**Hand-over after the visit: pouch cell vacuum sealer**

The customer runs pilot lines for lithium pouch cells. After filling, the last edge of each pouch must be closed under vacuum. They want a bench machine that draws the air out and heat-seals that edge. We expect to sell 200 a year at a middle price, so cost matters, but not ahead of sound seals.

- **Cells:** up to 180 mm along the open edge, 110 mm the other way and 10 mm thick. Their laminate calls for a 5 mm wide seal at 180 to 200 °C, held within 3 °C, under at least 0.6 MPa. The machine should be hot within 10 minutes.
- **Electrolyte:** it is loose in the pouch. It must stay there, and what escapes must not reach the pump.
- **Output:** 150 cells an hour, loading included.
- **Services:** their own pump, down to -95 kPa gauge, on a 10 mm hose; dry gas at 6 to 7 bar on a 6 mm hose; 220 V single phase.
- **Place:** a bench 1,200 mm wide and 520 mm deep (hoses and cables apart), under a shelf at 600 mm. Some users will do the sealing inside an argon glove box. Whatever goes in there may be 520 mm wide at most.
- **Mass:** 60 kg in all.
- **Handling:** a gloved hand needs 110 mm over the cell when loading. The operator wants to watch the cell while the air is drawn.
- **Safety:** both hands must be occupied while anything within reach closes, to ISO 13851 type IIIC. If power fails, nothing may fall and nothing hot may stay clamped.

The maker is a small laboratory-equipment shop that mostly machines its own parts. It will not pay for moulds or dies for large parts, and one fitter builds each machine with hand tools.

## Design

## What the vacuum and the seal ask for

- **Chamber:** its seal runs on a rectangle of 328 x 277. At -95 kPa the air presses with 328 x 277 x 0.095 = 8.6 kN. Vacuum therefore holds the lid shut, and the lid drive only has to move it.
- **Seal:** 200 x 5 mm at 0.6 MPa needs 600 N.
- **Liquid:** the open edge must lie uphill.
- **Argon:** thin argon flashes over at mains voltage, so no bare mains contact may lie in the chamber.

## Where the cell, the press and the controls go

| Choice | Taken | Rejected, and why |
|---|---|---|
| Housing | sealing unit and separate control box | Stacked in one case: 523 open + 220 = 743 high, over the 600 allowed |
| Cell | on a tray sloping 30° | Flat: liquid runs to the open edge. Upright: the press has to work sideways through the lid |
| Press | cylinder under the floor, pulling two posts | In the lid: the hot bar swings out at the operator, and its leads flex through 40° every cycle |
| Lid drive | two air cylinders, one each side | By hand: about 53 N at the rim (estimate), 150 times an hour, in glove-box gloves |
| Floor plate | aluminium, 20 thick | Steel as thick: about 12 kg more, 62 kg in all |
| Lid | sand casting | From solid: 340 x 289 x 195 is a 52 kg billet for a lid of about 11 kg |

## A press that closes on itself

A milled wedge block stands over openings in the floor and gives the head its slope. A 40 bore cylinder hangs in it, in outside air, and pushes a yoke down. Two 16 mm posts pass up through ball bushes and rod seals and pull a beam, with the upper bar, onto the lower bar. The sealing force never reaches the lid or the floor.

- **Force:** at 6 bar, 1,257 mm² x 0.6 = 754 N. Air pushing the posts into the vacuum takes off 2 x 201 x 0.095 = 38 N. That leaves 716 N, or 0.72 MPa.
- **Stress at 7 bar (880 N):** the yoke sees about 48 MPa at its middle hole, the beam about 70 MPa at the bores for its jack pads. There the press bends it with 440 N x 57.5 mm and the bar's tightened screws with 2.7 kN x 21.5 mm, together 83 N·m.
- **Wedge screws:** air under the block lifts it with 280 x 84 x 0.095 = 2.2 kN, or 0.56 kN for each of four M6.

The stroke is 15. Closed, the bars' shoulders stand 12 apart, so a 10 mm cell clears them. The tray adjusts 5 down and 3 up, to put the seal at the cell's mid-thickness.

## Hot bars on cool carriers

Each brass bar holds a 300 W cartridge along its whole length. A bar of about 0.73 kg takes 0.73 x 380 x 180 = 50 kJ to reach 200 °C, or about 3 minutes without losses. Behind it, 18 mm of mica passes roughly 0.3 x 0.004 x 160 / 0.018 = 11 W.

Bar screws of M5 sit in 6 mm holes, so the bar can grow. The beam is fixed to the right post only. Its left end floats 0.65 each way under a sleeve's flange, so that heat doesn't spread the posts. Two jack screws level the upper bar.

Bare, the upper bar's front would meet the loading hand at up to 200 °C. A guard of 3 mm mica plate therefore hangs from the beam, 5 mm in front of the bar. A slot from its lower edge, 8 wide, takes the thermocouple's shank and lead; the shank stands out 4 in front. With the bars closed, the guard's lower edge stands 7 above the seal's plane; a 10 mm cell rises 5, which leaves 2. The lid's front wall swings past it 9 mm away.

Heater and cut-out leads run unbroken from potted ends through a compression gland to terminals under the floor.

## A lid that shuts safely

The cylinders act 164 to 183 mm from the hinge. At 6 bar they shut the lid with at least 2 x 247 x 0.164 = 81 N·m. A hand at the rim could feel (2 x 247 x 0.183 + 16) / 0.3 = about 350 N, the lid's weight included, so both start buttons must be held. They sit on opposite sides of the base, 370 between panels, under wings that shield them from above. A type IIIC relay has its contact in the shutting valve's circuit. The press closes later, behind the shut lid: a lid switch has its contact in the press valve's circuit.

Pilot check valves in the cylinders hold the lid if gas or a hose fails. Without power, the press valve lifts the bar and the refill valve opens.

The lid's front leans back 24° and carries a 10 mm acrylic window. As a strip across its 77 mm opening, the pane sees 0.75 x 0.095 x 77² / 10² = 4.2 MPa. Electrolyte solvents can craze stressed acrylic, and its stretched inner face meets their vapour: a resistant pane or inner layer is to be chosen and tried before release. The 12 mm wall round it is to be proved under full vacuum.

## Keeping electrolyte from the pump

The vacuum line enters a trap behind the base through a dip tube, which throws drops at the cup's wall. Refill gas has its own port under the tray, so gas passes the trap toward the pump only.

## Materials and processes at 200 a year

| Pieces | Material | Process | What it asks of the shape |
|---|---|---|---|
| Lid | A356 | sand cast, machined outside, sealed with epoxy | 1.5° draft and round corners in the room, which stays as cast |
| Floor plate, wedge, beam, support, tray, brackets, manifolds | 6061-T6 | milled, anodised | bores that must agree are cut in one set-up |
| Yoke | S235 | milled, zinc plated | both post seats from one side |
| Sealing bars | brass C360 | milled, gun-drilled, lapped | straight heater bore |
| Posts | hardened shaft | cut, tapped | plain diameter |
| Pins, trunnions, sleeve, dip tube | stainless 303 | turned | working diameters from one end where possible |
| Jack pads | 42CrMo4 | turned | plain disc |
| Housings and covers | DC01, 1.9 and 1.52 | laser, bent (bottom cover flat), powder coated | open corners, clinch nuts |
| Gussets, wings | S235 | laser | flat blanks |
| Insulators, bar guard | mica plate | sawn, drilled | plain strip |
| Cut-out shrouds | steatite | pressed, fired | open on one side; a small die only |
| Heat sink | 6063-T6 | sawn from profile | one constant section |
| Window, tray facing | acrylic, phenolic laminate | milled from sheet | flat outlines |

**Bought:** cylinders, rod ends, bushes, seals, heaters, sensors, valves, regulators, fittings, gland, controls and fasteners.

## Building it from the floor up

1. Fit gland, feedthrough, lid switch and refill valve to the floor.
2. Equip the wedge with bushes, seals and cylinder; screw it on from below.
3. Add the lower bar on its support, then posts, yoke, tray, and beam with upper bar and guard. Thread the leads and tighten the gland.
4. Equip the lid, pin it on and bolt down the cylinder rods.
5. Equip the base, screw it under the floor, pipe and wire it, close it.
6. Build the control box and join the units. Tighten the hinge lugs last, under vacuum, so the lid seats flat; then test for leaks and earthing.

## Against the brief

| Target | Verdict |
|---|---|
| Cell 180 x 110 x 10 | Met: bars 200 long, stop to 128 from the seal, 12 between shoulders |
| Seal 5 wide, 0.6 MPa | Not yet shown: 0.72 MPa before friction, which may take up to 116 N; force at 6 bar and evenness to be measured |
| 180 to 200 °C within 3 °C, hot in 10 min | To be tested |
| Electrolyte stays in pouch | Not shown: the open edge lies uphill, but light solvents can boil near -95 kPa; cells are to be weighed before and after, and the pump-down set to suit |
| Electrolyte kept from pump | Missed for vapour; drops to be tested |
| -95 kPa | To be tested: leak rate and the lid's front wall |
| Pump, gas and mains connections | Hoses and mains met: 10 and 6 mm push-in, 220 V. Pump open: its outlet is laid out for 1.8 A, and the buyer must be asked what the pump draws, running and starting |
| Argon | Flashover to be tested; wall feedthrough still to be drawn |
| 150 cells an hour | To be tested; the customer's pump decides much of it |
| Bench 1,200 x 520, shelf 600 | Met: 1,065 x 464, 523 high open |
| Glove-box part 520 wide | Met: 470 |
| 60 kg | Met on estimate: 50 kg |
| 110 mm hand room | Met: about 120 from a 10 mm cell to the open lid's front wall |
| View of cell | Met: 162 x 77 opening |
| ISO 13851 type IIIC | Missed for a trapped hand, as the force outlasts the release; relay and spacing chosen for it, stopping to be tested |
| Power failure | By design lid held, bars parted, chamber refilled; to be tested |
| No large moulds or dies, hand assembly | Met: the lid needs a pattern and core box but no permanent mould; bushes go in with a hand press |
| Middle price | Not costed; parts and labour at 200 a year to be priced before release |

**Trade-offs I accept:**

- The heaters draw out toward the right post, so changing one is a bench job: beam or lower jaw out, leads cut free, gland leak-tested again.
- The posts need vacuum grease monthly.

**Still open:**

- The trap holds only about 19 ml below its tube, or 0.13 ml a cell for one hour at 150 cells. It needs emptying daily at least; what the cells spill is to be measured, and the cup enlarged if it fills sooner.
- The glove box's wall feedthrough is not in the model, and without it the sealing unit can't run in there. The buyer must be asked what opening the wall has; a plate for three cables, five hoses and the vent line that quicker venting will add follows from that.

## A trapped hand, hot sealing faces and solvent vapour

- The force on a trapped hand fades over about a second after release, rather than at once. The cylinders' shutting side must vent at once, its gas led out of the glove box, and the lid's gas pressure must drop as far as ring and check valves allow; the force left is to be measured.
- The bars' sealing faces have to stay bare. A fingertip pushed in under the guard meets the upper bar's shoulder after about 11 mm and the sealing faces after about 15 mm, at up to 200 °C. How hot the guard itself gets is to be measured.
- The upper thermocouple's steel shank stands 4 mm out of the guard and can get nearly as hot as the bar. Through the slot, a slim fingertip may reach the bar, 8 mm behind the guard's face. An insulating cap over slot and shank is to be worked out.
- The trap stops drops, but solvent vapour passes on to the pump. A cold trap must go into the pump's hose; its size and temperature are to be worked out, and it adds cost.

The model that follows has neither the quicker venting nor the slot's cap nor the cold trap yet, and all three hold up its release.

design.py (build123d, millimetres) builds the pieces and their assembly, and ends with product, the parts list, where each made piece names the folder of its shop programs. Its other words: bodies: what moves as one, the first standing still; joins: how the copies of a body hold; joints: a tree, each at 0 in the pose drawn; holds_by: the pair that keeps a setting, or hand, or load; stops: copies that meet at the end of a range; loops: pins that close a linkage; order: each copy with the way it comes from, and how far; show: about six seconds of the product at work; yearly: how many are made in a year; spec: the ratings, loads, sizes and flows of such a product; drives: what moves each axis; tools: tool points with their payload; harnesses: wires and cables with their ends, holds and runs, cut to length. Part 1 of 7:

FILE: design.py
"""Pouch cell vacuum sealer: a sealing unit with a hinged vacuum lid, and its control box."""
import math
from functools import cache

from build123d import *


# Stock and standards
THICK, THIN = 1.9, 1.52  # steel sheet; the inner radius of a bend is one thickness
CORNER_GAP = 0.5  # between the walls of a folded box
PITCH = {3: 0.5, 4: 0.7, 5: 0.8, 6: 1, 8: 1.25, 10: 1.5}  # ISO 261
CLEAR = {3: 3.4, 4: 4.5, 5: 5.5, 6: 6.6, 8: 9, 10: 11}  # ISO 273
DRILL_POINT, REAM_RUN_OUT = 140, 1.5
COUNTERBORE = {4: 8, 5: 9.5, 6: 11, 8: 14.5}
CAP_HEAD = {3: (5.5, 2.5), 4: (7, 3), 5: (8.5, 4), 6: (10, 5), 8: (13, 6), 10: (16, 8)}  # ISO 4762: head, key
BUTTON_HEAD = {3: (5.7, 1.65, 2), 4: (7.6, 2.2, 2.5), 8: (14, 4.4, 5)}  # ISO 7380: head, height, key
CLINCH = {3: (4.2, 6.3, 1.5), 4: (5.4, 7.9, 2), 5: (6.4, 8.7, 2)}  # hole, body, height
RELIEF, LEAD_IN = 2.65, 1  # behind and before a turned thread of 1.5 pitch
SEAT_MOUTH, ROOT_R = 0.5, 3  # lead-in of a bush's seat; fillet in the corner of a milled angle
G18, G14 = 9.73, 13.16  # ISO 228: G1/8, G1/4
PIPE = {G18: (0.907, 8.5), G14: (1.337, 12.5)}  # pitch, depth of a port's thread
PUSH_IN = {6: (G18, 6, 13, 11.8, 19, 16), 10: (G14, 7, 17, 16.8, 24, 20)}  # by tube: thread, its length, hexagon, body, height, tube's depth
ELBOW = {6: (12.8, 14, 21), 10: (18, 16.5, 27)}  # by tube: body, height of its axis, reach
BULKHEAD = {6: (14, 17, 12, 22), 10: (20, 24, 15, 28)}  # by tube: thread, hexagon, length outside, length inside
NUT = {3: (5.5, 2.4), 4: (7, 3.2)}  # ISO 4032: flats, height
WASHER, WIDE_WASHER = {5: (5.3, 10, 1), 10: (10.5, 20, 2)}, (8.4, 24, 2)  # ISO 7089, ISO 7093: bore, outside, thickness
TOOTHED_WASHER, SPRING_WASHER, UNION_NUT_T, EARTH_RING_T = (4.3, 8, 0.5), (5.3, 9, 0.6), 4, 0.8
FLAT_TAB, FLAT_TAB_REACH, FLAT_TAB_H = (6.3, 0.8), 9, 12  # IEC 61210
ROUND_SOCKET = {16: (11.5, 19, 18, 7.5, 40), 20: (13, 24, 23, 8.5, 46)}  # by thread: front, flange, nut, back, plug's end
SOCKETS = {"Signal": (20, 14), "Sensor": (16, 4), "Heater": (20, 4)}  # thread, pins
SOCKET_PLAY, PIN_RINGS, OUTER_PINS = 0.2, (0.27, 0.105), 10  # in its hole; radii of the rings of pins, as shares of the thread
SOLDER_CUP, POWER_INSERT, POWER_PIN, EARTH_LEADS_BY = 4.5, 14.4, 8, 2
BUTTON_HOLE, BUTTON_THREAD, BUTTON_STEM, BEZEL_D, BEZEL_H = 22.3, 22, 22.5, 29.5, 11  # IEC 60947-5-1
BUTTON_BARREL, BUTTON_DEPTH, CONTACT_W, CONTACT_L, CONTACT_ENTRY = 13, 47, 10, 38, 39
BUTTON_TRAVEL, STOP_TRAVEL, MUSHROOM_D = 4, 5, 40
BASE_FOOT, BOX_FOOT = (38, 32, 20, 6, 5.6), (30, 25, 15, 5, 4.2)  # top, sole, height, screw, seat

# Base housing
BASE_W, BASE_D, BASE_H, BASE_FOOT_H = 370, 350, 70, BASE_FOOT[2]
BASE_TOP = BASE_FOOT_H + BASE_H
BASE_FLANGE = 40
BASE_WINDOW = (300, 270)  # in the top sheet
FOOT_INSET = 25
BASE_FEET = [(s * (BASE_W / 2 - FOOT_INSET), y) for s in (-1, 1) for y in (FOOT_INSET, BASE_D - FOOT_INSET)]
BASE_SCREWS = [(x, y) for x in (-166, 166) for y in (70, 175, 280)]
BOTTOM_SCREWS = [(x, y) for x in (-160, 160) for y in (92, 258)]
BOTTOM, BOTTOM_R, FOOT_NOTCH_R, BOTTOM_VENT, BOTTOM_VENTS = (BASE_W - 8, BASE_D - 2), 3, 22, (60, 4), (14, 15)  # vents: pitch, number
GUSSET, GUSSET_T, GUSSET_CHAMFER, GUSSET_R = 50, 4.76, 20, 2
GUSSET_THREAD = (FOOT_INSET - 2 * THICK, FOOT_INSET - THICK)
START_Y, START_Z, START_RISE = 36, 57, 26
HEAD_UNIONS = [(56, 73), (88, 73)]  # x, z on the rear wall: press, lift
BASE_SOCKETS = {"Signal": (-83, 55), "Sensor": (-120, 55), "Heater": (-157, 55)}
BASE_EARTH, BOTTOM_EARTH = (-50, 45), (72, 30)  # x, z on the rear wall; x, y on the bottom cover
TIE_MOUNT, TIE_MOUNT_H = 19, 4.5
SIDE_TIES = {"feed front": (170, 68), "feed rear": (262, 68), "signals front": (130, 42), "signals rear": (262, 42)}  # y, z in the left wall
FRONT_TIES = {"right button": (70, START_Z), "left button": (-70, START_Z)}  # x, z in the front wall

# Floor plate
DECK_W, DECK_D, DECK_T, DECK_R, FLOOR_T = 400, 370, 14, 2, 20
BASE_THREAD, POCKET_R = 10, 7
DECK_Z, FLOOR_Z = BASE_TOP + DECK_T, BASE_TOP + FLOOR_T
LAND_W, LAND_FRONT, LAND_REAR = 350, 10, 306
RING_CORD, RING_INSET, RING_CORNER = 6, 6, 20
DOVETAIL_W, DOVETAIL_H, DOVETAIL_LEAN = 8, 4.8, 14
CORD, GROOVE_W, GROOVE_H, RING_R = 2.5, 3.4, 1.9, 10  # static rings under window and wedge
VACUUM_PORT, FLOOR_ELBOW_TURN = (40, 120), 45
REFILL_AT, REFILL_PASSAGE, REFILL_PORT_DEPTH, DIFFUSER_COLLAR, DIFFUSER, STRAINER_H = (0, 122), 7, 15, 8, (14, 26), 5  # under the tray
FEED_AT, FEED_THREAD, FEED_PITCH, FEED_PLUG = {"Jaw": (120, 100), "Probe": (112, 134)}, 16, 1.5, (12, 28)
FEED_STUD, FEED_HEX, FEED_H, FEED_SEAL, FEED_NOSE, FEED_PROUD, FEED_SOCKET = 11, 24, 10, 1.5, 14, 2, (9, 10)
GLAND_HEX_H, GLAND_THREAD, GLAND_L, GLAND_SEAT, GLAND_INSERT, GLAND_NUT_H, GLAND_NUT_T = 6, 20, 14, 4, (14, 11), 9, 2  # round the jaws' leads, under the floor
JAW_BUNDLE, BOOT_BORE, BOOT_LIP = 5, 6.4, 4
LID_SWITCH_AT, LID_SWITCH_THREAD, LID_SWITCH_L, LID_SWITCH_SINK, LID_SWITCH_WAY = (-166, 21.5), (8, 1), 28, 0.5, 17  # under the lid's front corner, outside the ring
WING_SPAN, WING_FRONT, WING_REAR, WING_TONGUE, WING_R, WING_T = 470, -25, 70, 158, 8, 3.04
WING_SCREWS = [(167, 1), (188, 60)]

# Under the floor plate: x, y and a turn
FLOOR_TIES = {"head leads": (34, 80, 0), "feed": (-136, 103, -40), "probes front": (10, 188, -5), "probes middle": (-98, 218, -85), "probes rear": (-97, 282, -80),
              "vacuum": (135, 207, 58), "head sensor": (-128, 200, 0), "refill": (-50, 162, -30)}
STRIP_AT, STRIP_POLES, STRIP_PITCH, STRIP_W, STRIP_H, STRIP_SEAT = (-66, 85), 6, 10, 20, 16, 10
STRIP_SCREWS = [(STRIP_AT[0], STRIP_AT[1] + s * 2 * STRIP_PITCH) for s in (-1, 1)]
FLOOR_EARTH, FLOOR_STRAP, STRIP_THREAD, EARTH_THREAD, EARTH_STUD_OUT = (-98, 132), (50, 58), 7, 10, 12

# Lid
LID_W, LID_D, LID_H, LID_FRONT, LID_SETBACK = 340, 289, 195, 16, 87
LID_WALL, LID_FRONT_WALL, LID_REAR_WALL, LID_ROOF, LID_DRAFT = 15, 12, 17, 12, 1.5  # rear wall, roof and draft
LID_CORNER = 6  # a core leaves round inside corners
LID_LEAN = math.degrees(math.atan2(LID_SETBACK, LID_H))
LID_OPEN = 40
RING_ENTRY, RING_ENTRY_D = (0, LID_FRONT + LID_D - RING_INSET - 1), DOVETAIL_W + 0.2
LID_RIB, RIB_R, RIB_FILLET = (30, 10), 5, 4  # carries the swivel screw's thread
WINDOW_THREAD, LUG_THREAD, SWIVEL_THREAD, WALL_THREAD = 6.2, 10, 17.5, 9.2  # depths, all blind
SPOT_FACE_D, SPOT_FACE = 28.5, 1.5  # for a trunnion's collar
MAGNET_AT, MAGNET, MAGNET_HOLE = (LID_SWITCH_AT[0], LID_SWITCH_AT[1] - LID_FRONT), (5, 3), (5.1, 3.2)  # in the rim, on the lid switch's axis
WINDOW_W, WINDOW_H, WINDOW_T, WINDOW_R, WINDOW_SINK = 200, 115, 10, 8, 5
WINDOW_RING, WINDOW_LAP, WINDOW_EDGE = 14, 19, 6.5  # from the pane's edge: ring, opening, screws
WINDOW_SCREWS = [(x, s * (WINDOW_H / 2 - WINDOW_EDGE)) for s in (-1, 1) for x in (-81, -27, 27, 81)] + [(s * (WINDOW_W / 2 - WINDOW_EDGE), y) for s in (-1, 1) for y in (-38, 0, 38)]

# Hinge
HINGE_X, HINGE_Z, KNUCKLE_R, PIN_D = 110, 128, 12, 10
HINGE_Y = LID_FRONT + LID_D + KNUCKLE_R
BUSH_D, BUSH_L, BUSH_FLANGE, BUSH_FLANGE_T, BUSH_TIGHT = 16, 15, 22, 3, 0.04  # ISO 2795, s8 in H7
LUG_W, LUG_H = 36, 36
LUG_SCREWS = [(-10, 26), (10, 26)]  # across, above the pin
CLEVIS_GAP, CHEEK_T, CHEEK_R = LUG_W + 2 * BUSH_FLANGE_T + 0.6, 10, 10
CLEVIS_W = CLEVIS_GAP + 2 * CHEEK_T
HINGE_FOOT_L, HINGE_FOOT_T = 40, 10
HINGE_SCREWS = [(-22, 21), (22, 21)]  # across, behind the pin
CLIP_GROOVE, CLIP_GROOVE_W, CLIP_T = 8, 1.1, 1  # DIN 6799
PIN_END, PIN_PLAY, PIN_CHAMFER = 4, 0.03, 0.5
CLIP_X = CLEVIS_W / 2 + 0.2
PIN_L, HINGE_SOLE = 2 * (CLIP_X + PIN_END), DECK_Z - HINGE_Z

# Lid cylinders, bore 25; threads and ports to ISO 6432
CYL_X, EYE_Y, EYE_Z, SWIVEL_RISE, SWIVEL_DROP = 205, 134, 118, 50, 30
CYL_BORE, CYL_STROKE, CYL_TUBE, CYL_CAP_D, CYL_CAP_L, CYL_BODY_L = 25, 125, 26.5, 30, 17, 212
CYL_NOSE_D, CYL_NOSE_L, CYL_TAIL_L, CYL_TAIL_W, CYL_ROD, CYL_ROD_OUT, CYL_ROD_THREAD = 22, 14, 22, 16, 10, 28, 22
CYL_PORTS, CYL_PORT_SEAT = (CYL_CAP_L / 2, CYL_BODY_L - CYL_CAP_L / 2), 14
SHUT_ORIFICE, ROD_ORIFICE, CHECK_ORIFICES = 0.6, 0.7, (0.3, 0.55)  # into the shutting line; in the lower port; into and out of the upper one
ROD_END_H, ROD_END_BALL, ROD_END_W, ROD_NUT_T, NOSE_NUT_T = 43, 19.05, 14, 5, 7
EYE_BLOCK = (20, 28, 26)
EYE_SCREWS, EYE_SCREW_SINK, EYE_THREAD = [(4, -9), (4, 9)], 6, 10  # from under the deck
EYE_BLOCK_X = CYL_X - ROD_END_W / 2 - WASHER[10][2] - EYE_BLOCK[0] / 2
SWIVEL_W, SWIVEL_T, SWIVEL_LEG_T, SWIVEL_LEG_H = 36, 5, 12, 46
JOURNAL_D, JOURNAL_L, COLLAR_D, COLLAR_T, TRUNNION_BORE, SWIVEL_BUSH_D, SWIVEL_FLANGE = 16, BUSH_L + 0.4, 28, 3.5, 8.4, 22, 29
NOSE_HOLE = CYL_NOSE_D + 0.2  # ISO 6432 nose
SWIVEL_BACK = CYL_X - LID_W / 2 + SPOT_FACE - COLLAR_T - (JOURNAL_L - BUSH_L) / 2  # cylinder's axis to the leg's inner face

# Air manifold on the lid's rear wall, the clips of its hoses, and the lid's earth strap
MANIFOLD, MANIFOLD_Z = (56, 42, 22), 100
MANIFOLD_SCREWS = [(-20, 0), (20, 0)]
GALLERY_D, GALLERY_Y, END_PORT_DEPTH, INLET_X, INLET_DEPTH = 5, 11, 12, 7, MANIFOLD[2] / 2 + 3
SIDE_CLIP, SIDE_CLIP_RISE, REAR_CLIP_X, DECK_CLIP, BARREL_TIE_Z = (220, 34), 15, 120, (186, 349), CYL_BODY_L / 2
HOSE_CLIP_D, HOSE_CLIP_W, HOSE_CLIP_T, HOSE_CLIP_REACH = 12, 10, 1, 12
STRAP_X, STRAP_Y, STRAP_Z = -152, 345, 34  # on the deck; on the lid

# Sealing head. Its frame has x across, y up the tray and z along the posts, from where these meet the floor.
HEAD_Y, HEAD_TILT, HEAD_STROKE = 235, 30, 15
WEDGE_W, WEDGE_TOP, WEDGE_BACK, WEDGE_FRONT = 300, 38, 42, -60
WEDGE_POCKET, WEDGE_CEILING, WEDGE_THREAD, CEILING_THREAD, GUIDE_THREAD = (116, 58), 17, 12, 12, 10
WEDGE_RING = (280, 84)
WEDGE_SCREWS = [(x, y) for x in (-78, 78) for y in (-30, 30)]  # on the floor
FLOOR_OPENING, FLOOR_RELIEF, FLOOR_LIP, POST_SLOT = (116, 72), 10, 6, (20, 38, 7)
POST_X, POST_D, POST_SEAT = 122, 16, 3
POST_HOLE, POST_THREAD, POST_CHAMFER = 16.5, 20, 1
FLOAT_SEAT, FLOAT_HOLE, FLOAT_COUNTERBORE, FLOAT_SINK, FLOAT_PLAY = (POST_D + 1.5, POST_D + 0.04), 12.5, 17.5, 10, 0.15  # the beam's left end
SLEEVE_BORE, SLEEVE_D, SLEEVE_FLANGE, SLEEVE_FLANGE_T = 8.2, 11.2, 16, 1.5
GUIDE_D, GUIDE_L, GUIDE_SEAT, SEAL_D, SEAL_H, SEAL_ROOM = 28, 70, 13, 24, 5, 5.5  # LMK16 long bush with pilot
GUIDE_SQUARE, GUIDE_FLANGE, GUIDE_FLANGE_T, GUIDE_PCD, GUIDE_SINK = 37, 48, 6, 38, 4.1
GUIDE_SCREWS = [(s * GUIDE_PCD / math.sqrt(8), t * GUIDE_PCD / math.sqrt(8)) for s in (-1, 1) for t in (-1, 1)]
GUIDE_POCKET, GUIDE_POCKET_R, GUIDE_BED = GUIDE_SQUARE + 0.4, 4, WEDGE_TOP - GUIDE_FLANGE_T  # the flange lies flush
GUIDE_FOOT = GUIDE_BED - GUIDE_SEAT
WIPER_D, WIPER_BORE, WIPER_T = 30, POST_D - 0.4, 3
BAR_L, BAR_W, BAR_H, NOSE_W, NOSE_H, BAR_CHAMFER = 200, 20, 25, 5, 6, 4  # shut, the shoulders clear the thickest cell
BAR_SCREWS = [(43 * k, 0) for k in range(-2, 3)]
HEATER_D, HEATER_Z, HEATER_END, HEATER_SCREW_X = 10, 18, 6, -78
PROBE_X, PROBE_Z, PROBE_L, PROBE_OUT = 78, 7, 12, 12
CUTOUT_X, CUTOUT_Z, CUTOUT_PITCH, CUTOUT_D, CUTOUT_H, CUTOUT_EAR = 60, 9, 24, 16, 12, 0.8
SHROUD, SHROUD_R, SHROUD_ROOM, SHROUD_DEPTH, LEAD_WAY, LEAD_WAY_X, LEAD_Y = (38, 22, 14), 3, 17, 11.8, 5, 1, 6  # over a cut-out
BAR_THREAD, PROBE_THREAD, CUTOUT_THREAD = 8.2, PROBE_L + 1.5, 6.5  # depths
INSULATOR_H = 18
SADDLE, SADDLE_SEAT, SADDLE_THREAD, BEAM_SADDLE, LEAD_POST_AT, LEAD_POST = (10, 14, 6.5), 1.6, 9.5, (107, -5), (112, -38), (7, 50, 8)  # post: flats, height, threads
BAR_HOLE, BAR_COUNTERBORE = 6, 10  # round the bars' screws: room for the hot bar to grow
SUPPORT_W, SUPPORT_H, SUPPORT_THREAD = 46, 24, 11
SUPPORT_SCREWS = [(x, y) for x in (-92, 92) for y in (-16.5, 16.5)]
DOWELS, DOWEL_D, DOWEL_L, DOWEL_IN, DOWEL_ROOM, DOWEL_FIT = [(-68, 14), (68, 14)], 5, 16, 10, 1, 0.02  # ISO 2338, pressed into the wedge, sliding in the support
DOWEL_SLOT, DOWEL_DEPTH = 7, DOWEL_L - DOWEL_IN + DOWEL_ROOM  # in the support
SUPPORT_SINK, LOWER_SINK, UPPER_SINK, POST_SINK = 8, 9, 7, 8.5  # depths of counterbores
LOWER_BAR_Z = WEDGE_TOP + SUPPORT_H + INSULATOR_H
SEAL_Z = LOWER_BAR_Z + BAR_H + NOSE_H
UPPER_BAR_Z = SEAL_Z + HEAD_STROKE + NOSE_H + BAR_H
BEAM_L, BEAM_W, BEAM_H, JACK_X, JACK_L = 270, 30, 22, 64.5, 12
PAD_D, PAD_H, PAD_PLAY, PAD_CHAMFER = 18, 9, 0.03, 0.3  # under a jack screw
PAD_POCKET = PAD_H + 0.2
BEAM_Z = UPPER_BAR_Z + INSULATOR_H
GUARD_T, GUARD_DROP, GUARD_SLOT, GUARD_THREAD = 3, INSULATOR_H + BAR_H - 1, 8, 8  # its lower edge stays above the bar's shoulder, clear of the cell
GUARD_SCREWS = [(s * 76, BEAM_H / 2) for s in (-1, 1)]  # on the beam's front, between the bores for jacks and bar screws
SLEEVE_L = BEAM_H - FLOAT_SINK - POST_SEAT + FLOAT_PLAY + SLEEVE_FLANGE_T
RAM_SIDE, RAM_L, RAM_SQUARE, RAM_ROD, RAM_ROD_OUT, RAM_PORT = 54.5, 65, 38, 12, 7, 8.2  # ISO 21287, 40 x 20
RAM_BORE, RAM_STROKE, RAM_CAP, RAM_THREAD_L, RAM_SINK, RAM_ELBOW_TURN, YOKE_H = 40, 20, 15, 16, 5, 20, 20
RAM_SLOT_X, RAM_SLOT, RAM_SLOT_LIP, HEAD_SENSOR_L = 7, (5, 6.4, 4.5), 1.5, 26  # T-slot: mouth, width, depth
YOKE_TOP = WEDGE_CEILING - RAM_L - RAM_ROD_OUT
POST_L = BEAM_Z - YOKE_TOP + 2 * POST_SEAT

# Tray
TRAY_W, TRAY_L, TRAY_T, TRAY_R, FACING_T, TRAY_Y, TRAY_Z = 195, 142, 7, 2, 1, -17, 100  # from its upper edge and underside
SLOT_X, SLOT_W, SLOT_L, SLOT_Y = 86, 6.5, 119, -65.5
TRAY_SCREW_X, TRAY_SCREW_Y, TRAY_SHIFT, TRAY_SINK, TRAY_SINK_W = 64, -14, 5, 3, 9.6
TRAY_SCREW_SLOTS = [(s * TRAY_SCREW_X, TRAY_SCREW_Y - TRAY_SHIFT / 2) for s in (-1, 1)]
STOP_W, STOP_T, STOP_Y = 16, 5, -86
STOP_CHEEK, STOP_CHEEK_Y, STOP_GAP = (3.5, 40, 6), -3, TRAY_W + 0.15  # guides along the tray's edges
STOP_L = STOP_GAP + 2 * STOP_CHEEK[0]
STOP_NUT, STOP_NUT_L, STOP_NUT_T, TONGUE_H, TONGUE_POCKET, TONGUE_PLAY = 12, 14, 4, 9.5, 2, 0.2
BRACKET_W, BRACKET_T, BRACKET_H, BRACKET_SCREW_Z, BRACKET_THREAD = 18, 18, 56, 53, 10
BRACKET_WAY, THUMB_SCREW_L, THUMB_THREAD = (BRACKET_W + 0.1, 2), 30, 12.5  # in the support's front
BRACKET_Y = BRACKET_WAY[1] - SUPPORT_W / 2
TRAY_DOWN, TRAY_UP = 5, 3
BRACKET_THREAD_Y = TRAY_Y + TRAY_SCREW_Y - BRACKET_Y
BRACKET_SLOT_Z, BRACKET_SLOT_L = BRACKET_SCREW_Z - TRAY_Z + (TRAY_DOWN - TRAY_UP) / 2, TRAY_DOWN + TRAY_UP + 5

# Waste trap on the base's rear wall
TRAP_X, TRAP_Z, TRAP_SIDE, TRAP_H, TRAP_PORT_Z, TRAP_REACH = 147, 47, 46, 32, 21, 40
TRAP_THREAD, TRAP_PITCH, TRAP_RECESS, TRAP_SCREW_X, TRAP_WALL_HOLE = 36, 1.5, 10, 17.5, 22
CUP_D, CUP_BORE, CUP_H, CUP_NECK, CUP_FLOOR = 40, 30, 34, 8.3, 3
FLUTES, FLUTE_D, FLUTE_DEPTH, FLUTE_L = 8, 12.7, 2, 24
TRAP_UNDERCUT, TRAP_PASSAGE, TRAP_PASSAGE_Y, TRAP_PORT_END, TRAP_R, TRAP_SCREW_THREAD = 36.4, 7, 6.5, 5, 3, 10
TRAP_PORT_DEPTHS = (TRAP_REACH - TRAP_PORT_END, TRAP_SIDE / 2 - TRAP_PORT_END)
DIP_D, DIP_TIGHT, DIP_SEAT, DIP_L, DIP_BORE, DIP_FLOOR, DIP_HOLE, DIP_HOLE_Z, DIP_CHAMFER = 9, 0.04, 5, 18.5, 6.8, 1, 6.2, 14, 0.3
TRAP_PASSAGE_DEPTH = TRAP_PORT_Z + 2
GASKET_D, GASKET_BORE, GASKET_T = 35, 28, 2

# Control box. Its frame lies at the middle of the front panel's lower edge.
BOX_X, BOX_Y, BOX_FOOT_H = 618, 8, BOX_FOOT[2]
BOX_W, BOX_D, BOX_H, VISOR, VISOR_FOOT = 420, 300, 220, 20, 3
COVER_R, COVER_HOLE = 2, 5
COVER_EARTH_AT = (205, 130)  # y, z in the right side
COVER_PLAY = 0.4  # on each side of the chassis, for the powder on both and the scatter of their bends
CHASSIS_W, CHASSIS_H, CHASSIS_FLANGE = BOX_W - 2 * (THIN + COVER_PLAY), BOX_H - THIN - 1.6, 20
BOX_FEET = [(x, y) for x in (-174, 174) for y in (25, BOX_D - 25)]
COVER_SCREWS = [(y, z) for y in (12, BOX_D - 12) for z in (25, BOX_H - 20)] + [(BOX_D / 2, 12)]  # y, z on each side
PANEL_X, UPPER_ROW, LOWER_ROW = 135, 144, 77
SCREEN_AT, SCREEN, SCREEN_CUT, SCREEN_FRONT, SCREEN_BACK = (0, 110), (140, 86), (132, 78), 5, 32
SCREEN_BEVEL = (7, 3)  # down each side of the bezel: width, depth
OVERLAY, DISPLAY, OVERLAY_SINK, LAMP_X, LAMP_PITCH = (102, 61), (91, 51), 1.5, 58, 9
CLAMP_X, CLAMP_BACK, CLAMP_L, CLAMP_AXIS, CLAMP_SCREW_L = 45, 21, 8, 4.5, 25
GAUGE_FRONT, DIAL_D, DIAL_Z, GAUGE_SWEEP, PORT_BOSS, METER_FRONT = 7, 38, 1, 270, 9, 6
GAUGE_AT, GAUGE_D, GAUGE_CUT, GAUGE_BACK, GAUGE_READING = (-PANEL_X, UPPER_ROW), 44, 40.5, 22, 165
METER_AT, METER, METER_CUT, METER_BACK, METER_DISPLAY = (-PANEL_X, LOWER_ROW), 32, 28, 26, (24, 13)
POWER_AT, STOP_AT, STOP_RISE = (PANEL_X, UPPER_ROW), (PANEL_X, LOWER_ROW), 33

# Rear panel: x, z
AIR_UNIONS = {"press": (-137, 24), "lift": (-111, 24), "shut": (-137, 50), "open": (-111, 50)}
VACUUM_UNIONS = {"chamber": (-180, 26), "pump": (-180, 100)}
BOX_SOCKETS = {"Signal": (-42, 85), "Sensor": (-5, 85), "Heater": (32, 85)}
GAS_AT, REGULATORS, REGULATOR_THREAD = (-180, 165), [(-115, 145), (-55, 145)], 30
GAS_INLET_H, GAS_INLET_L, FILTER_D, FILTER_L = 10, 16, 19, 50
DUMP_HEX, DUMP_END, DUMP_SPINDLE, DUMP_SLEEVE, DUMP_TRAVEL = 14, 10, 12, (24, 22), 7
DUMP_L = 2 * DUMP_END + DUMP_SLEEVE[1] + DUMP_TRAVEL
REGULATOR_SIDE, REGULATOR_PORT, REGULATOR_L, REGULATOR_NECK, BRANCH_PITCH = 40, 30, 50, 10, 13
FAN_AT, FAN, FAN_T, FAN_PITCH = (75, 152), 80, 25, 71.5
INLET_AT, INLET_CUT, OUTLET_AT, OUTLET_CUT, MAINS_SCREW_X = (160, 165), (27.5, 47.5), (160, 112), (32.5, 25), 20
MAINS_PINS = [(-7, -2), (7, -2), (0, 2)]  # live, neutral, earth
MAINS_FLANGE_T, MAINS_BACK, TAB_L, BOX_EARTH = 3, 22, 8, (112, 95)
PANEL_TIES = {"panel left": (-85, 42), "panel middle": (-10, 42), "panel right": (75, 42)}
REAR_TIES = {"fan": (10, 118), "mains": (80, 78)}

# Mounting plate and what stands on it: x, y
PLATE, PLATE_R, PLATE_Y, STANDOFF_H, STANDOFF_D = (396, 228), 3, 156, 10, 7.1
PLATE_TOP = STANDOFF_H + THICK
PLATE_SCREWS = [(-150, 60), (-85, 235), (190, 52), (190, 190)]
RAIL_W, RAIL_H, RAIL_SCREW_INSET = 35, 7.5, 15  # EN 60715
CONTROL_RAIL, POWER_RAIL = (47.5, 100, 290), (125, 243, 144)  # middle and length
CONTROL_ROW = {"24 V terminals": (20.8, 48, 42, 4), "0 V terminals": (31.2, 48, 42, 6), "Controller": (110, 90, 70, 18), "Temperature module": (45, 90, 70, 8),
               "Two-hand relay": (22.5, 90, 85, 4), "Power supply": (40, 90, 95, 6)}  # width, length, height, terminals a row
POWER_ROW = {"Earth terminals": (15.6, 48, 42, 3), "Neutral terminals": (20.8, 48, 42, 4), "Live terminals": (20.8, 48, 42, 4),
             "Heater contactor": (18, 85, 63, 4), "Pump contactor": (18, 85, 63, 4), "Breaker": (35.6, 85, 68, 2)}
END_STOP = (6, 45, 30, 0)
SERIAL_SOCKET, CONTROLLER_PORT_X, SCREEN_PORT_AT = (12.6, 11.4, 7), -40, (-25, 18)  # RS-485, for a pluggable terminal of three poles
SHOULDER, ENTRY_INSETS, ENTRY = 0.7, (6, 15), (3.8, 9)  # of a rail device's height; its rows of terminals from its ends; a wire's entry
DUCT_WALL, DUCT_PITCH, DUCT_SLOT = 1.5, 12.5, 8
RELAY, RELAY_BASE, RELAY_SEAT, RELAY_TERMINAL_X = (45, 60, 23), 3, 14, 12.7
DUCT_AT, DUCT, DUCT_SCREW_X = (75, 172), (235, 25, 50), 90
DUCT_TIES = {"cover lead": (105, -20), "duct": (28, -25)}  # on its cover: x and a turn
SINK_AT, SINK, SINK_FOOT, SINK_FOOT_T, RELAY_X, RELAY_PITCH = (-5, 236), (94, 64, 22), 10, 3, 23.5, 47.6
SINK_BACK, SINK_WALL, SINK_R, FIN_T, FIN_CLEAR, FINS = 6, 3, 0.8, 2.4, 2, (0, 8.5, 17, 29.5, 37.5)
VALVE_AT, VALVE_T, VALVE_H = (-124, 160), 18, 27
VALVE_L, VALVE_OUTLET_X, VALVE_EXHAUST_X, COIL_L = 60, 9.5, 16, 38
VALVE_SCREWS = [(-8, -9), (8, -9)]
BLOCK_AT, BLOCK, BLOCK_PORT_Z, BLOCK_VALVE_Y = (-180, 72), (36, 50, 28), 14, 6  # so far from the unions that its stiff tubes can bow as they are pushed in
CHAMBER_PORT_DEPTH, VALVE_PORT_DEPTH = BLOCK[1] / 2 - BLOCK_VALVE_Y, BLOCK[2] - BLOCK_PORT_Z + 1
POPPET_SIDE, POPPET_H, POPPET_BORE, POPPET_ORIFICE, POPPET_FLANGE_T, POPPET_THREAD = 22, 44, 8, 6, 5, 8
POPPET_SCREWS, POPPET_RING, POPPET_GROOVE = [(0, -14.5), (0, 14.5)], (10, 1.5), (9.8, 13.8, 1.15)  # ring: bore, cord; groove: inside, outside, depth
BLOCK_SCREWS = [(-10, -13), (10, -13)]
METER_ELBOW_TURNS = (-30, 15)  # from upright, on the meter and on the manifold

# Fasteners: standard, thread, length. Swivel, eye, beam, jack, yoke, hinge pin and fan screws and the floor earth stud take a medium thread locker.
# Once the upper bar is jacked, its four screws beside the jacks take 2 N m, and the middle one is only nipped.
# The lug screws are tightened last, while vacuum draws the lid flat onto the floor.
CAP, BUTTON, SET = "ISO4762", "ISO7380", "ISO4026"
SCREWS = {
    "Base screw": (CAP, 5, 10), "Bottom cover screw": (BUTTON, 4, 8), "Base foot screw": (CAP, 6, 16), "Trap screw": (CAP, 4, 10),
    "Wing plate screw": (BUTTON, 4, 12), "Lid manifold screw": (CAP, 4, 30), "Window screw": (CAP, 4, 10), "Hinge block screw": (CAP, 6, 20),
    "Hinge lug screw": (CAP, 6, 20), "Eye screw": (CAP, 10, 35), "Eye block screw": (CAP, 5, 16), "Wedge screw": (CAP, 6, 30),
    "Beam screw": (CAP, 8, 25), "Jack screw": (SET, 6, JACK_L), "Yoke screw": (CAP, 8, 25), "Head cylinder screw": (CAP, 5, 70),
    "Ball bush screw": (CAP, 4, 10), "Bar support screw": (CAP, 5, 25), "Lower bar screw": (CAP, 5, 40), "Upper bar screw": (CAP, 5, 40), "Heater screw": (SET, 4, 5),
    "Cut-out screw": (CAP, 3, 20), "Tray screw": (BUTTON, 4, 12), "Swivel screw": (BUTTON, 8, 35), "Box cover screw": (BUTTON, 4, 8),
    "Box foot screw": (CAP, 5, 10), "Mains screw": (BUTTON, 3, 10), "Fan screw": (BUTTON, 4, 35), "Mounting plate screw": (BUTTON, 4, 8),
    "Rail screw": (BUTTON, 4, 8), "Duct screw": (BUTTON, 4, 8), "Heat sink screw": (BUTTON, 4, 8), "Relay screw": (BUTTON, 4, 8),
    "Air valve screw": (CAP, 3, 40), "Vacuum manifold screw": (CAP, 4, 35), "Touch panel screw": (BUTTON, 4, CLAMP_SCREW_L),
    "Saddle screw": (BUTTON, 4, 8), "Vacuum valve screw": (CAP, 3, 12), "Terminal strip screw": (CAP, 3, 16), "Floor earth stud": (SET, 4, 20),
    "Head sensor screw": (SET, 3, 4), "Hinge pin screw": (SET, 4, 5), "Hose clip screw": (BUTTON, 4, 10), "Strap screw": (BUTTON, 4, 10), "Bar guard screw": (BUTTON, 4, 10),
}
BLACK_SCREWS = ("Window screw", "Swivel screw", "Eye screw", "Beam screw", "Jack screw", "Upper bar screw")
CLINCH_NUTS = {"Bottom cover nut": 4, "Box cover nut": 4, "Box foot nut": 5, "Plate nut": 4, "Air valve nut": 3}
NUTS = {"Mains nut": 3, "Earth nut": 4, "Earth lock nut": 4, "Fan nut": 4}

# Push-in fittings by their tube
FITTINGS = {"Lid manifold fitting": 6, "Head cylinder fitting": 6, "Air valve fitting": 6, "Gas filter fitting": 6, "Gauge fitting": 6,
            "Gas supply fitting": 6, "Lid throttle": 6, "Trap fitting": 10, "Chamber line fitting": 10}
ELBOWS = {"Lid manifold elbow": 6, "Head cylinder elbow": 6, "Regulator elbow": 6, "Meter elbow": 6, "Floor elbow": 10, "Trap elbow": 10, "Vacuum valve elbow": 10}
BRANCHES = {"Gas branch": 6}
UNIONS = {"Air union": 6, "Vacuum union": 10}

X, Y, Z = Vector(1, 0, 0), Vector(0, 1, 0), Vector(0, 0, 1)
ABOVE, BELOW = (Align.CENTER, Align.CENTER, Align.MIN), (Align.CENTER, Align.CENTER, Align.MAX)
CUT = Mode.SUBTRACT
SIDES, HANDS = (-1, 1), {1: "left", 2: "right"}


def facing(point, way, across=None):
    """A place at point whose z runs along way, and whose x along across."""
    if across is None:
        across = Y if abs(Vector(way).X) > 0.9 else X
    return Location(Plane(origin=point, x_dir=across, z_dir=way))


def spot(place, x=0, y=0, z=0):
    return [round(v, 3) for v in (place * Pos(x, y, z)).position]


def way(place, x=0, y=0, z=1):
    return [round(v, 6) for v in ((place * Pos(x, y, z)).position - place.position).normalized()]


# Frames of the modules
HEAD = Pos(0, HEAD_Y, FLOOR_Z) * Rot(HEAD_TILT, 0, 0)
TRAY = HEAD * Pos(0, TRAY_Y, TRAY_Z)
BARS = [HEAD * Pos(0, 0, LOWER_BAR_Z), HEAD * Pos(0, 0, UPPER_BAR_Z) * Rot(180, 0, 0)]
RAM = HEAD * Pos(0, 0, WEDGE_CEILING) * Rot(180, 0, 0)
HINGE = Pos(0, HINGE_Y, HINGE_Z)
SWUNG = HINGE * Rot(-LID_OPEN, 0, 0)
LID = SWUNG * Pos(0, LID_FRONT - HINGE_Y, FLOOR_Z - HINGE_Z)
LID_FACE = Pos(0, LID_SETBACK / 2, LID_H / 2) * Rot(90 - LID_LEAN, 0, 0)
SWIVEL_ON_LID = (EYE_Y - LID_FRONT, EYE_Z + SWIVEL_RISE - FLOOR_Z)
STRUT = (LID * Pos(0, *SWIVEL_ON_LID)).position - Vector(0, EYE_Y, EYE_Z)
EYES = [Pos(s * CYL_X, EYE_Y, EYE_Z) * Rot(-math.degrees(math.atan2(STRUT.Y, STRUT.Z)), 0, 0) for s in SIDES]
SWIVELS = [eye * Pos(0, 0, STRUT.length) for eye in EYES]
CYLINDERS = [swivel * Pos(0, 0, SWIVEL_DROP) for swivel in SWIVELS]
ROD_TRAVEL = STRUT.length - SWIVEL_RISE
MANIFOLD_SEAT = facing((0, LID_D, MANIFOLD_Z), Y, -X)
AIR_BLOCK = LID * MANIFOLD_SEAT
DECK_SCREWS = [*[(s * x, y) for s in SIDES for x, y in WING_SCREWS], (DECK_CLIP[0], DECK_CLIP[1] - HOSE_CLIP_REACH), (STRAP_X, STRAP_Y)]
EYE_BLOCK_SCREWS = [(s * (EYE_BLOCK_X + x), EYE_Y + y) for s in SIDES for x, y in EYE_SCREWS]
TRAP = Pos(TRAP_X, BASE_D + TRAP_REACH, TRAP_Z)
BOX = Pos(BOX_X, BOX_Y, BOX_FOOT_H)
GEAR = BOX * Pos(0, 0, PLATE_TOP)
RAIL_SCREWS = [(x + s * (length / 2 - RAIL_SCREW_INSET), y) for x, y, length in (CONTROL_RAIL, POWER_RAIL) for s in SIDES]
DUCT_SCREWS = [(DUCT_AT[0] + s * DUCT_SCREW_X, DUCT_AT[1]) for s in SIDES]
SINK_SCREWS = [(s * (SINK[0] + SINK_FOOT) / 2, t * (SINK[1] / 2 - SINK_FOOT)) for s in SIDES for t in SIDES]

# Ports and windows, each in its piece's frame
PIN_LOCK = facing(((CLEVIS_GAP + CHEEK_T) / 2, CHEEK_R, 0), Y)
SWIVEL_SEATS = [facing((s * LID_W / 2, *SWIVEL_ON_LID), X * s) for s in SIDES]
LUG_SEATS = [facing((s * HINGE_X + x, LID_D, HINGE_Z - FLOOR_Z + z), Y) for s in SIDES for x, z in LUG_SCREWS]
SIDE_CLIPS = [facing((s * LID_W / 2, *SIDE_CLIP), X * s, Y.rotate(Axis.X, SIDE_CLIP_RISE) * s) for s in SIDES]
REAR_CLIPS = [facing((s * REAR_CLIP_X, LID_D, MANIFOLD_Z), Y, -X) for s in SIDES]
CLIP_SCREW, STRAP_SEAT = Pos(0, HOSE_CLIP_REACH), facing((STRAP_X, LID_D, STRAP_Z), Y)
SIDE_SEATS = [clip * CLIP_SCREW for clip in SIDE_CLIPS]
REAR_SEATS = [*[MANIFOLD_SEAT * Pos(*point) for point in MANIFOLD_SCREWS], *[clip * CLIP_SCREW for clip in REAR_CLIPS], STRAP_SEAT]
FLOOR_PORT, LID_SWITCH_PORT, *FEED_PORTS = [facing((*point, -FLOOR_T), -Z) for point in (VACUUM_PORT, LID_SWITCH_AT, *FEED_AT.values())]
REFILL_SEAT, REFILL_PORT = facing((*REFILL_AT, -FLOOR_T), -Z, Y), facing((*REFILL_AT, 0), Z)
MAGNET_SEAT = facing((*MAGNET_AT, 0), -Z)
STRIP_ENTRIES = [facing((s * STRIP_W / 2, 0, STRIP_SEAT / 2), X * s) for s in SIDES]  # feed, head
TRAP_PORTS = [facing((0, -TRAP_REACH, TRAP_PORT_Z), -Y), facing((0, TRAP_SIDE / 2, TRAP_PORT_Z), Y)]  # in, out
DIP_PORT = facing((0, -TRAP_PASSAGE_Y, TRAP_RECESS), -Z)
MANIFOLD_ENDS = [facing((-s * MANIFOLD[0] / 2, t * GALLERY_Y, MANIFOLD[2] / 2), -X * s) for s in SIDES for t in SIDES]  # left, right; each shut, open
MANIFOLD_INLETS = [facing((-t * INLET_X, t * GALLERY_Y, MANIFOLD[2]), Z, -X) for t in SIDES]  # shut, open
BLOCK_METER_PORT, BLOCK_CHAMBER_PORT = [facing((0, s * BLOCK[1] / 2, BLOCK_PORT_Z), Y * s, Z) for s in SIDES]
BLOCK_VALVE_PORT = facing((0, BLOCK_VALVE_Y, BLOCK[2]), Z, Y)
VALVE_OUTLETS = [facing((s * VALVE_OUTLET_X, VALVE_H / 2, VALVE_T / 2), Y) for s in SIDES]
VALVE_SUPPLY, *VALVE_EXHAUSTS = [facing((s * VALVE_EXHAUST_X, -VALVE_H / 2, VALVE_T / 2), -Y) for s in (0, *SIDES)]
REGULATOR_PORTS = [facing(side * REGULATOR_SIDE / 2 - Z * REGULATOR_PORT, side, -Z) for side in (Y, -Y, X)]  # inlet, outlet, gauge
GAS_PORTS = [facing((0, 0, GAS_INLET_H), Z), facing((0, 0, -GAS_INLET_L), -Z)]  # outside, inside
GAUGE_PORT, METER_PORT = facing((0, 0, -GAUGE_BACK - PORT_BOSS), -Z), facing((0, 0, -METER_BACK), -Z, Y)
CLAMP_SEATS = [facing((x, s * (SCREEN_CUT[1] - 1) / 2, -CLAMP_BACK), Z, X * s) for s in SIDES for x in (-CLAMP_X, CLAMP_X)]
CONTROLLER_PORT, SCREEN_PORT = Pos(CONTROLLER_PORT_X, 0, CONTROL_ROW["Controller"][2]), facing((*SCREEN_PORT_AT, -SCREEN_BACK), -Z)
METER_WINDOW = Pos(0, 4, METER_FRONT - 1)
LAMPS = [Pos(LAMP_X, k * LAMP_PITCH, SCREEN_FRONT - OVERLAY_SINK) for k in (-1, 0, 1)]
CYLINDER_PORTS = [facing((0, CYL_PORT_SEAT, z), Y, -Z) for z in CYL_PORTS]  # shut, open
COLLARS = {"Lid cylinder tee": [facing((s * ELBOW[6][2], 0, ELBOW[6][1]), X * s) for s in (1, -1)],
           "Lid check valve": [facing((ELBOW[6][2], 0, ELBOW[6][1] + z), X) for z in (BRANCH_PITCH, 0)]}  # each: working line, pilot line
RAM_PORTS = [facing((RAM_SIDE / 2, 0, z), X, Z) for z in (RAM_PORT, RAM_L - RAM_PORT)]  # press, lift
RAM_SLOTS = [Rot(0, 0, turn) * Pos(s * RAM_SLOT_X, -RAM_SIDE / 2) for turn in (0, 180) for s in SIDES]
SENSOR_CLAMP = facing((0, RAM_SLOT[2], HEAD_SENSOR_L - 6), -Y)  # from the slot's bottom


def base_rear(x, z):
    return facing((x, BASE_D, z), Y, -X)


def box_front(x, z):
    return BOX * facing((x, 0, z), -Y)


def box_rear(x, z):
    return BOX * facing((x, BOX_D, z), Y, -X)


def shifted(points, by):
    return [(x + by[0], y + by[1]) for x, y in points]


PLATE_NUTS = {4: RAIL_SCREWS + DUCT_SCREWS + shifted(SINK_SCREWS, SINK_AT) + shifted(BLOCK_SCREWS, BLOCK_AT), 3: shifted(VALVE_SCREWS, VALVE_AT)}


# Features. Each cuts down from the places that are current.

def drilled(d, depth):
    Cylinder(d / 2, depth, align=BELOW, mode=CUT)


def tapped(d, depth):
    """A blind thread, drilled three pitches deeper."""
    drilled(d, depth)
    drilled(round(d - PITCH[d], 1), depth + 3 * PITCH[d])


def reamed(d, depth):
    """A blind fit, drilled a little deeper."""
    drilled(d, depth)
    drilled(round(d - 0.2, 1), depth + REAM_RUN_OUT)


def counterbored(d, sink, depth):
    drilled(CLEAR[d], depth)
    drilled(COUNTERBORE[d], sink)


def port(thread, depth, bore=None):
    drilled(thread, PIPE[thread][1])
    drilled(bore or round(thread - PIPE[thread][0], 1), depth)


def port_point(thread, depth):
    """The point of a port's drill, where it ends in another passage."""
    r = round(thread - PIPE[thread][0], 1) / 2
    with Locations((0, 0, -depth)):
        Cone(0, r, r / math.tan(math.radians(DRILL_POINT / 2)), align=BELOW, mode=CUT)


def round_step(d, z0, z1, mode=Mode.ADD):
    with Locations((0, 0, (z0 + z1) / 2)):
        Cylinder(d / 2, abs(z1 - z0), mode=mode)


def square_step(width, depth, z0, z1, mode=Mode.ADD):
    with Locations((0, 0, (z0 + z1) / 2)):
        Box(width, depth, abs(z1 - z0), mode=mode)


def hexagon(flats, z0, z1, mode=Mode.ADD):
    corner = flats / math.sqrt(3)
    outline = Wire.make_polygon([Vector(corner, 0, z0).rotate(Axis.Z, 60 * k) for k in range(6)])
    add(Solid.extrude(Face(outline), Z * (z1 - z0)), mode=mode)


def rims(builder, d):
    return builder.edges().filter_by(GeomType.CIRCLE).filter_by(lambda edge: math.isclose(edge.radius, d / 2))


def band(width, depth, radius, across):
    """A band of even width along a rounded rectangle."""
    with BuildSketch() as sketch:
        RectangleRounded(width + across, depth + across, radius + across / 2)
        RectangleRounded(width - across, depth - across, radius - across / 2, mode=CUT)
    return sketch.sketch


def frustum(low, high):
    """A block with four leaning sides between two levels, each a height, half its width, its front and its rear."""
    with BuildPart() as block:
        with BuildSketch(Plane.YZ):
            Polygon((low[2], low[0]), (low[3], low[0]), (high[3], high[0]), (high[2], high[0]), align=None)
        extrude(amount=low[1] + high[1], both=True)
        with BuildSketch(Plane.XZ):
            Polygon((-low[1], low[0]), (low[1], low[0]), (high[1], high[0]), (-high[1], high[0]), align=None)
        extrude(amount=low[3] + high[3], both=True, mode=Mode.INTERSECT)
    return block.part


def channel(width, height, t, lips=0):
    """Section of a sheet folded to a U that stands on y = 0, with or without lips turned inward."""
    full = height if lips else height + 4 * t
    with BuildSketch() as sketch:
        with Locations((0, full / 2)):
            RectangleRounded(width, full, 2 * t)
            RectangleRounded(width - 2 * t, full - 2 * t, t, mode=CUT)
        with Locations((0, full)):
            Rectangle(width - 2 * lips, 8 * t, mode=CUT)
    return sketch.sketch


# Made pieces: base and floor

def make_base_housing():
    """An inverted tray, from the middle of its front wall at the bench. The side walls turn in to carry cover and feet."""
    bend = 2 * THICK
    across = Plane(origin=(0, BASE_D / 2, BASE_TOP), x_dir=X, z_dir=Y) * channel(BASE_W, BASE_H, THICK, BASE_FLANGE)
    along = Plane(origin=(0, BASE_D / 2, BASE_TOP), x_dir=Y, z_dir=-X) * channel(BASE_D, BASE_H, THICK)
    with BuildPart() as housing:
        extrude(across, amount=BASE_D / 2 - THICK - CORNER_GAP, both=True)
        with Locations((0, 0, BASE_TOP), (0, BASE_D, BASE_TOP)):
            Box(BASE_W, 2 * bend, 2 * bend, mode=CUT)
        extrude(along, amount=BASE_W / 2 - bend, both=True)
        with Locations((0, THICK / 2, BASE_FOOT_H), (0, BASE_D - THICK / 2, BASE_FOOT_H)):
            Box(BASE_W, THICK, BASE_H - bend, align=ABOVE)
        with Locations(*[(s * BASE_W / 2, y, BASE_TOP) for s in SIDES for y in (0, BASE_D)]):
            Box(5 * THICK, 5 * THICK, 5 * THICK, mode=CUT)  # corner reliefs
        with BuildSketch(Plane.XY.offset(BASE_TOP)):
            with Locations((0, BASE_D / 2)):
                RectangleRounded(*BASE_WINDOW, 10)
            with Locations(*BASE_SCREWS):
                Circle(CLEAR[5] / 2)
            with Locations(LID_SWITCH_AT):
                Circle(LID_SWITCH_WAY / 2)
        extrude(amount=-THICK, mode=CUT)
        with BuildSketch(Plane.XY.offset(BASE_FOOT_H)):
            with Locations(*BASE_FEET):
                Circle(CLEAR[6] / 2)
            with Locations(*BOTTOM_SCREWS):
                Circle(CLINCH[4][0] / 2)
            with Locations(*BASE_SCREWS):
                Circle(6)  # way for screw and key
        extrude(amount=THICK, mode=CUT)
        with Locations(*[facing((s * BASE_W / 2, START_Y, START_Z), X * s) for s in SIDES]):
            drilled(BUTTON_HOLE, THICK)
        trap_z = TRAP_Z + TRAP_PORT_Z
        rear = [(BULKHEAD[6][0] + 0.3, HEAD_UNIONS), *[(thread + SOCKET_PLAY, [BASE_SOCKETS[kind]]) for kind, (thread, _) in SOCKETS.items()],
                (4, [BASE_EARTH]), (TRAP_WALL_HOLE, [(TRAP_X, trap_z)]), (CLEAR[4], [(TRAP_X + s * TRAP_SCREW_X, trap_z) for s in SIDES])]
        for d, places in rear:
            with Locations(*[base_rear(*p) for p in places]):
                drilled(d, THICK)
    return housing.part


def make_foot_gusset():
    """Welded into a corner of the housing, it ties end wall and flange together and carries the foot's thread. It is drawn from that corner."""
    with BuildPart() as gusset:
        with BuildSketch() as outline:
            Rectangle(GUSSET, GUSSET, align=Align.MIN)
            chamfer(outline.vertices().sort_by_distance((GUSSET, GUSSET, 0))[0], GUSSET_CHAMFER)
            fillet(outline.vertices(), GUSSET_R)
        extrude(amount=GUSSET_T / 2, both=True)
        with Locations(GUSSET_THREAD):
            Hole(BASE_FOOT[3] / 2)  # tapped
    return gusset.part

def make_bottom_cover():
    """Its corners are notched round the feet, so that it comes off alone."""
    with BuildPart() as cover:
        with BuildSketch() as outline:
            with Locations((0, BASE_D / 2)):
                Rectangle(*BOTTOM)
                with GridLocations(BASE_W, BASE_D, 2, 2):
                    notch = 2 * (FOOT_INSET + FOOT_NOTCH_R)
                    RectangleRounded(notch, notch, FOOT_NOTCH_R, mode=CUT)
            corners = [outline.vertices().group_by(axis)[k] for axis in (Axis.X, Axis.Y) for k in (0, -1)]
            fillet([corner for side in corners for corner in side], BOTTOM_R)
            with Locations((0, BASE_D / 2)):
                with GridLocations(BOTTOM_VENTS[0], 0, BOTTOM_VENTS[1], 1):
                    SlotOverall(*BOTTOM_VENT, rotation=90, mode=CUT)
            with Locations(*BOTTOM_SCREWS):
                Circle(CLEAR[4] / 2, mode=CUT)
            with Locations(BOTTOM_EARTH):
                Circle(2, mode=CUT)  # clinch stud M4
        extrude(amount=THIN)
    return cover.part


def make_floor_plate():
    """The chamber's floor, its top at z = 0: a raised land for the lid in a lower border."""
    ring = Pos(0, LID_FRONT + LID_D / 2, -DOVETAIL_H)
    with BuildPart() as dovetail:
        for side, mode in ((1, Mode.ADD), (-1, CUT)):
            with BuildSketch(ring):
                RectangleRounded(LID_W - 2 * RING_INSET + side * DOVETAIL_W, LID_D - 2 * RING_INSET + side * DOVETAIL_W, RING_CORNER + side * DOVETAIL_W / 2)
            mouth = DOVETAIL_W - 2 * DOVETAIL_H * math.tan(math.radians(DOVETAIL_LEAN))
            with BuildSketch(ring * Pos(0, 0, DOVETAIL_H)):
                RectangleRounded(LID_W - 2 * RING_INSET + side * mouth, LID_D - 2 * RING_INSET + side * mouth, RING_CORNER + side * mouth / 2)
            loft(ruled=True, mode=mode)
    groove = Pos(0, HEAD_Y) * band(*WEDGE_RING, RING_R, GROOVE_W)
    with BuildPart() as plate:
        with BuildSketch(Pos(0, BASE_D / 2, -FLOOR_T)):
            RectangleRounded(DECK_W, DECK_D, DECK_R)
        extrude(amount=DECK_T)
        with BuildSketch(Pos(0, (LAND_FRONT + LAND_REAR) / 2)):
            RectangleRounded(LAND_W, LAND_REAR - LAND_FRONT, DECK_R)
        extrude(amount=DECK_T - FLOOR_T)
        add(dovetail.part, mode=CUT)
        with Locations(RING_ENTRY):
            drilled(RING_ENTRY_D, DOVETAIL_H)  # the dovetail cutter's way in, which also vents the groove
        extrude(groove, amount=-GROOVE_H, mode=CUT)
        with BuildSketch(Pos(0, HEAD_Y)):
            RectangleRounded(*FLOOR_OPENING, POCKET_R)
            with Locations(*[(s * POST_X, POST_SLOT[2]) for s in SIDES]):
                SlotOverall(POST_SLOT[1], POST_SLOT[0], rotation=90)
        extrude(amount=-FLOOR_T, mode=CUT)
        with BuildSketch(Pos(0, HEAD_Y + FLOOR_RELIEF, -FLOOR_LIP)):
            RectangleRounded(*FLOOR_OPENING, POCKET_R)
        extrude(amount=-FLOOR_T, mode=CUT)
        with Locations(*shifted(WEDGE_SCREWS, (0, HEAD_Y))):
            drilled(CLEAR[6], FLOOR_T)
        with Locations(FLOOR_PORT):
            port(G14, FLOOR_T)
        with Locations(REFILL_PORT):
            port(G14, REFILL_PORT_DEPTH)
            port_point(G14, REFILL_PORT_DEPTH)
        with Locations(REFILL_SEAT):
            drilled(REFILL_PASSAGE, FLOOR_T)
            with Locations(*POPPET_SCREWS):
                tapped(3, POPPET_THREAD)
        with Locations(LID_SWITCH_PORT):
            drilled(LID_SWITCH_THREAD[0], FLOOR_T)  # tapped through
        with Locations(*FEED_PORTS):
            drilled(FEED_THREAD, FEED_STUD + 1)
            drilled(FEED_THREAD - FEED_PITCH, FLOOR_T)
        with Locations(*[facing((x, y, -FLOOR_T), -Z) for x, y in BASE_SCREWS]):
            tapped(5, BASE_THREAD)
        with Locations(*[facing((x, y, -FLOOR_T), -Z) for x, y in STRIP_SCREWS]):
            tapped(3, STRIP_THREAD)
        with Locations(*[facing((x, y, -FLOOR_T), -Z) for x, y in (FLOOR_EARTH, FLOOR_STRAP)]):
            tapped(4, EARTH_THREAD)
        with Locations(*DECK_SCREWS):
            drilled(4, FLOOR_T)  # tapped through
        for s in SIDES:
            with Locations(*shifted(HINGE_SCREWS, (s * HINGE_X, HINGE_Y))):
                drilled(6, FLOOR_T)  # tapped through
        with Locations(*[facing((x, y, -FLOOR_T), -Z) for x, y in EYE_BLOCK_SCREWS]):
            counterbored(5, EYE_SCREW_SINK, DECK_T)
    return plate.part
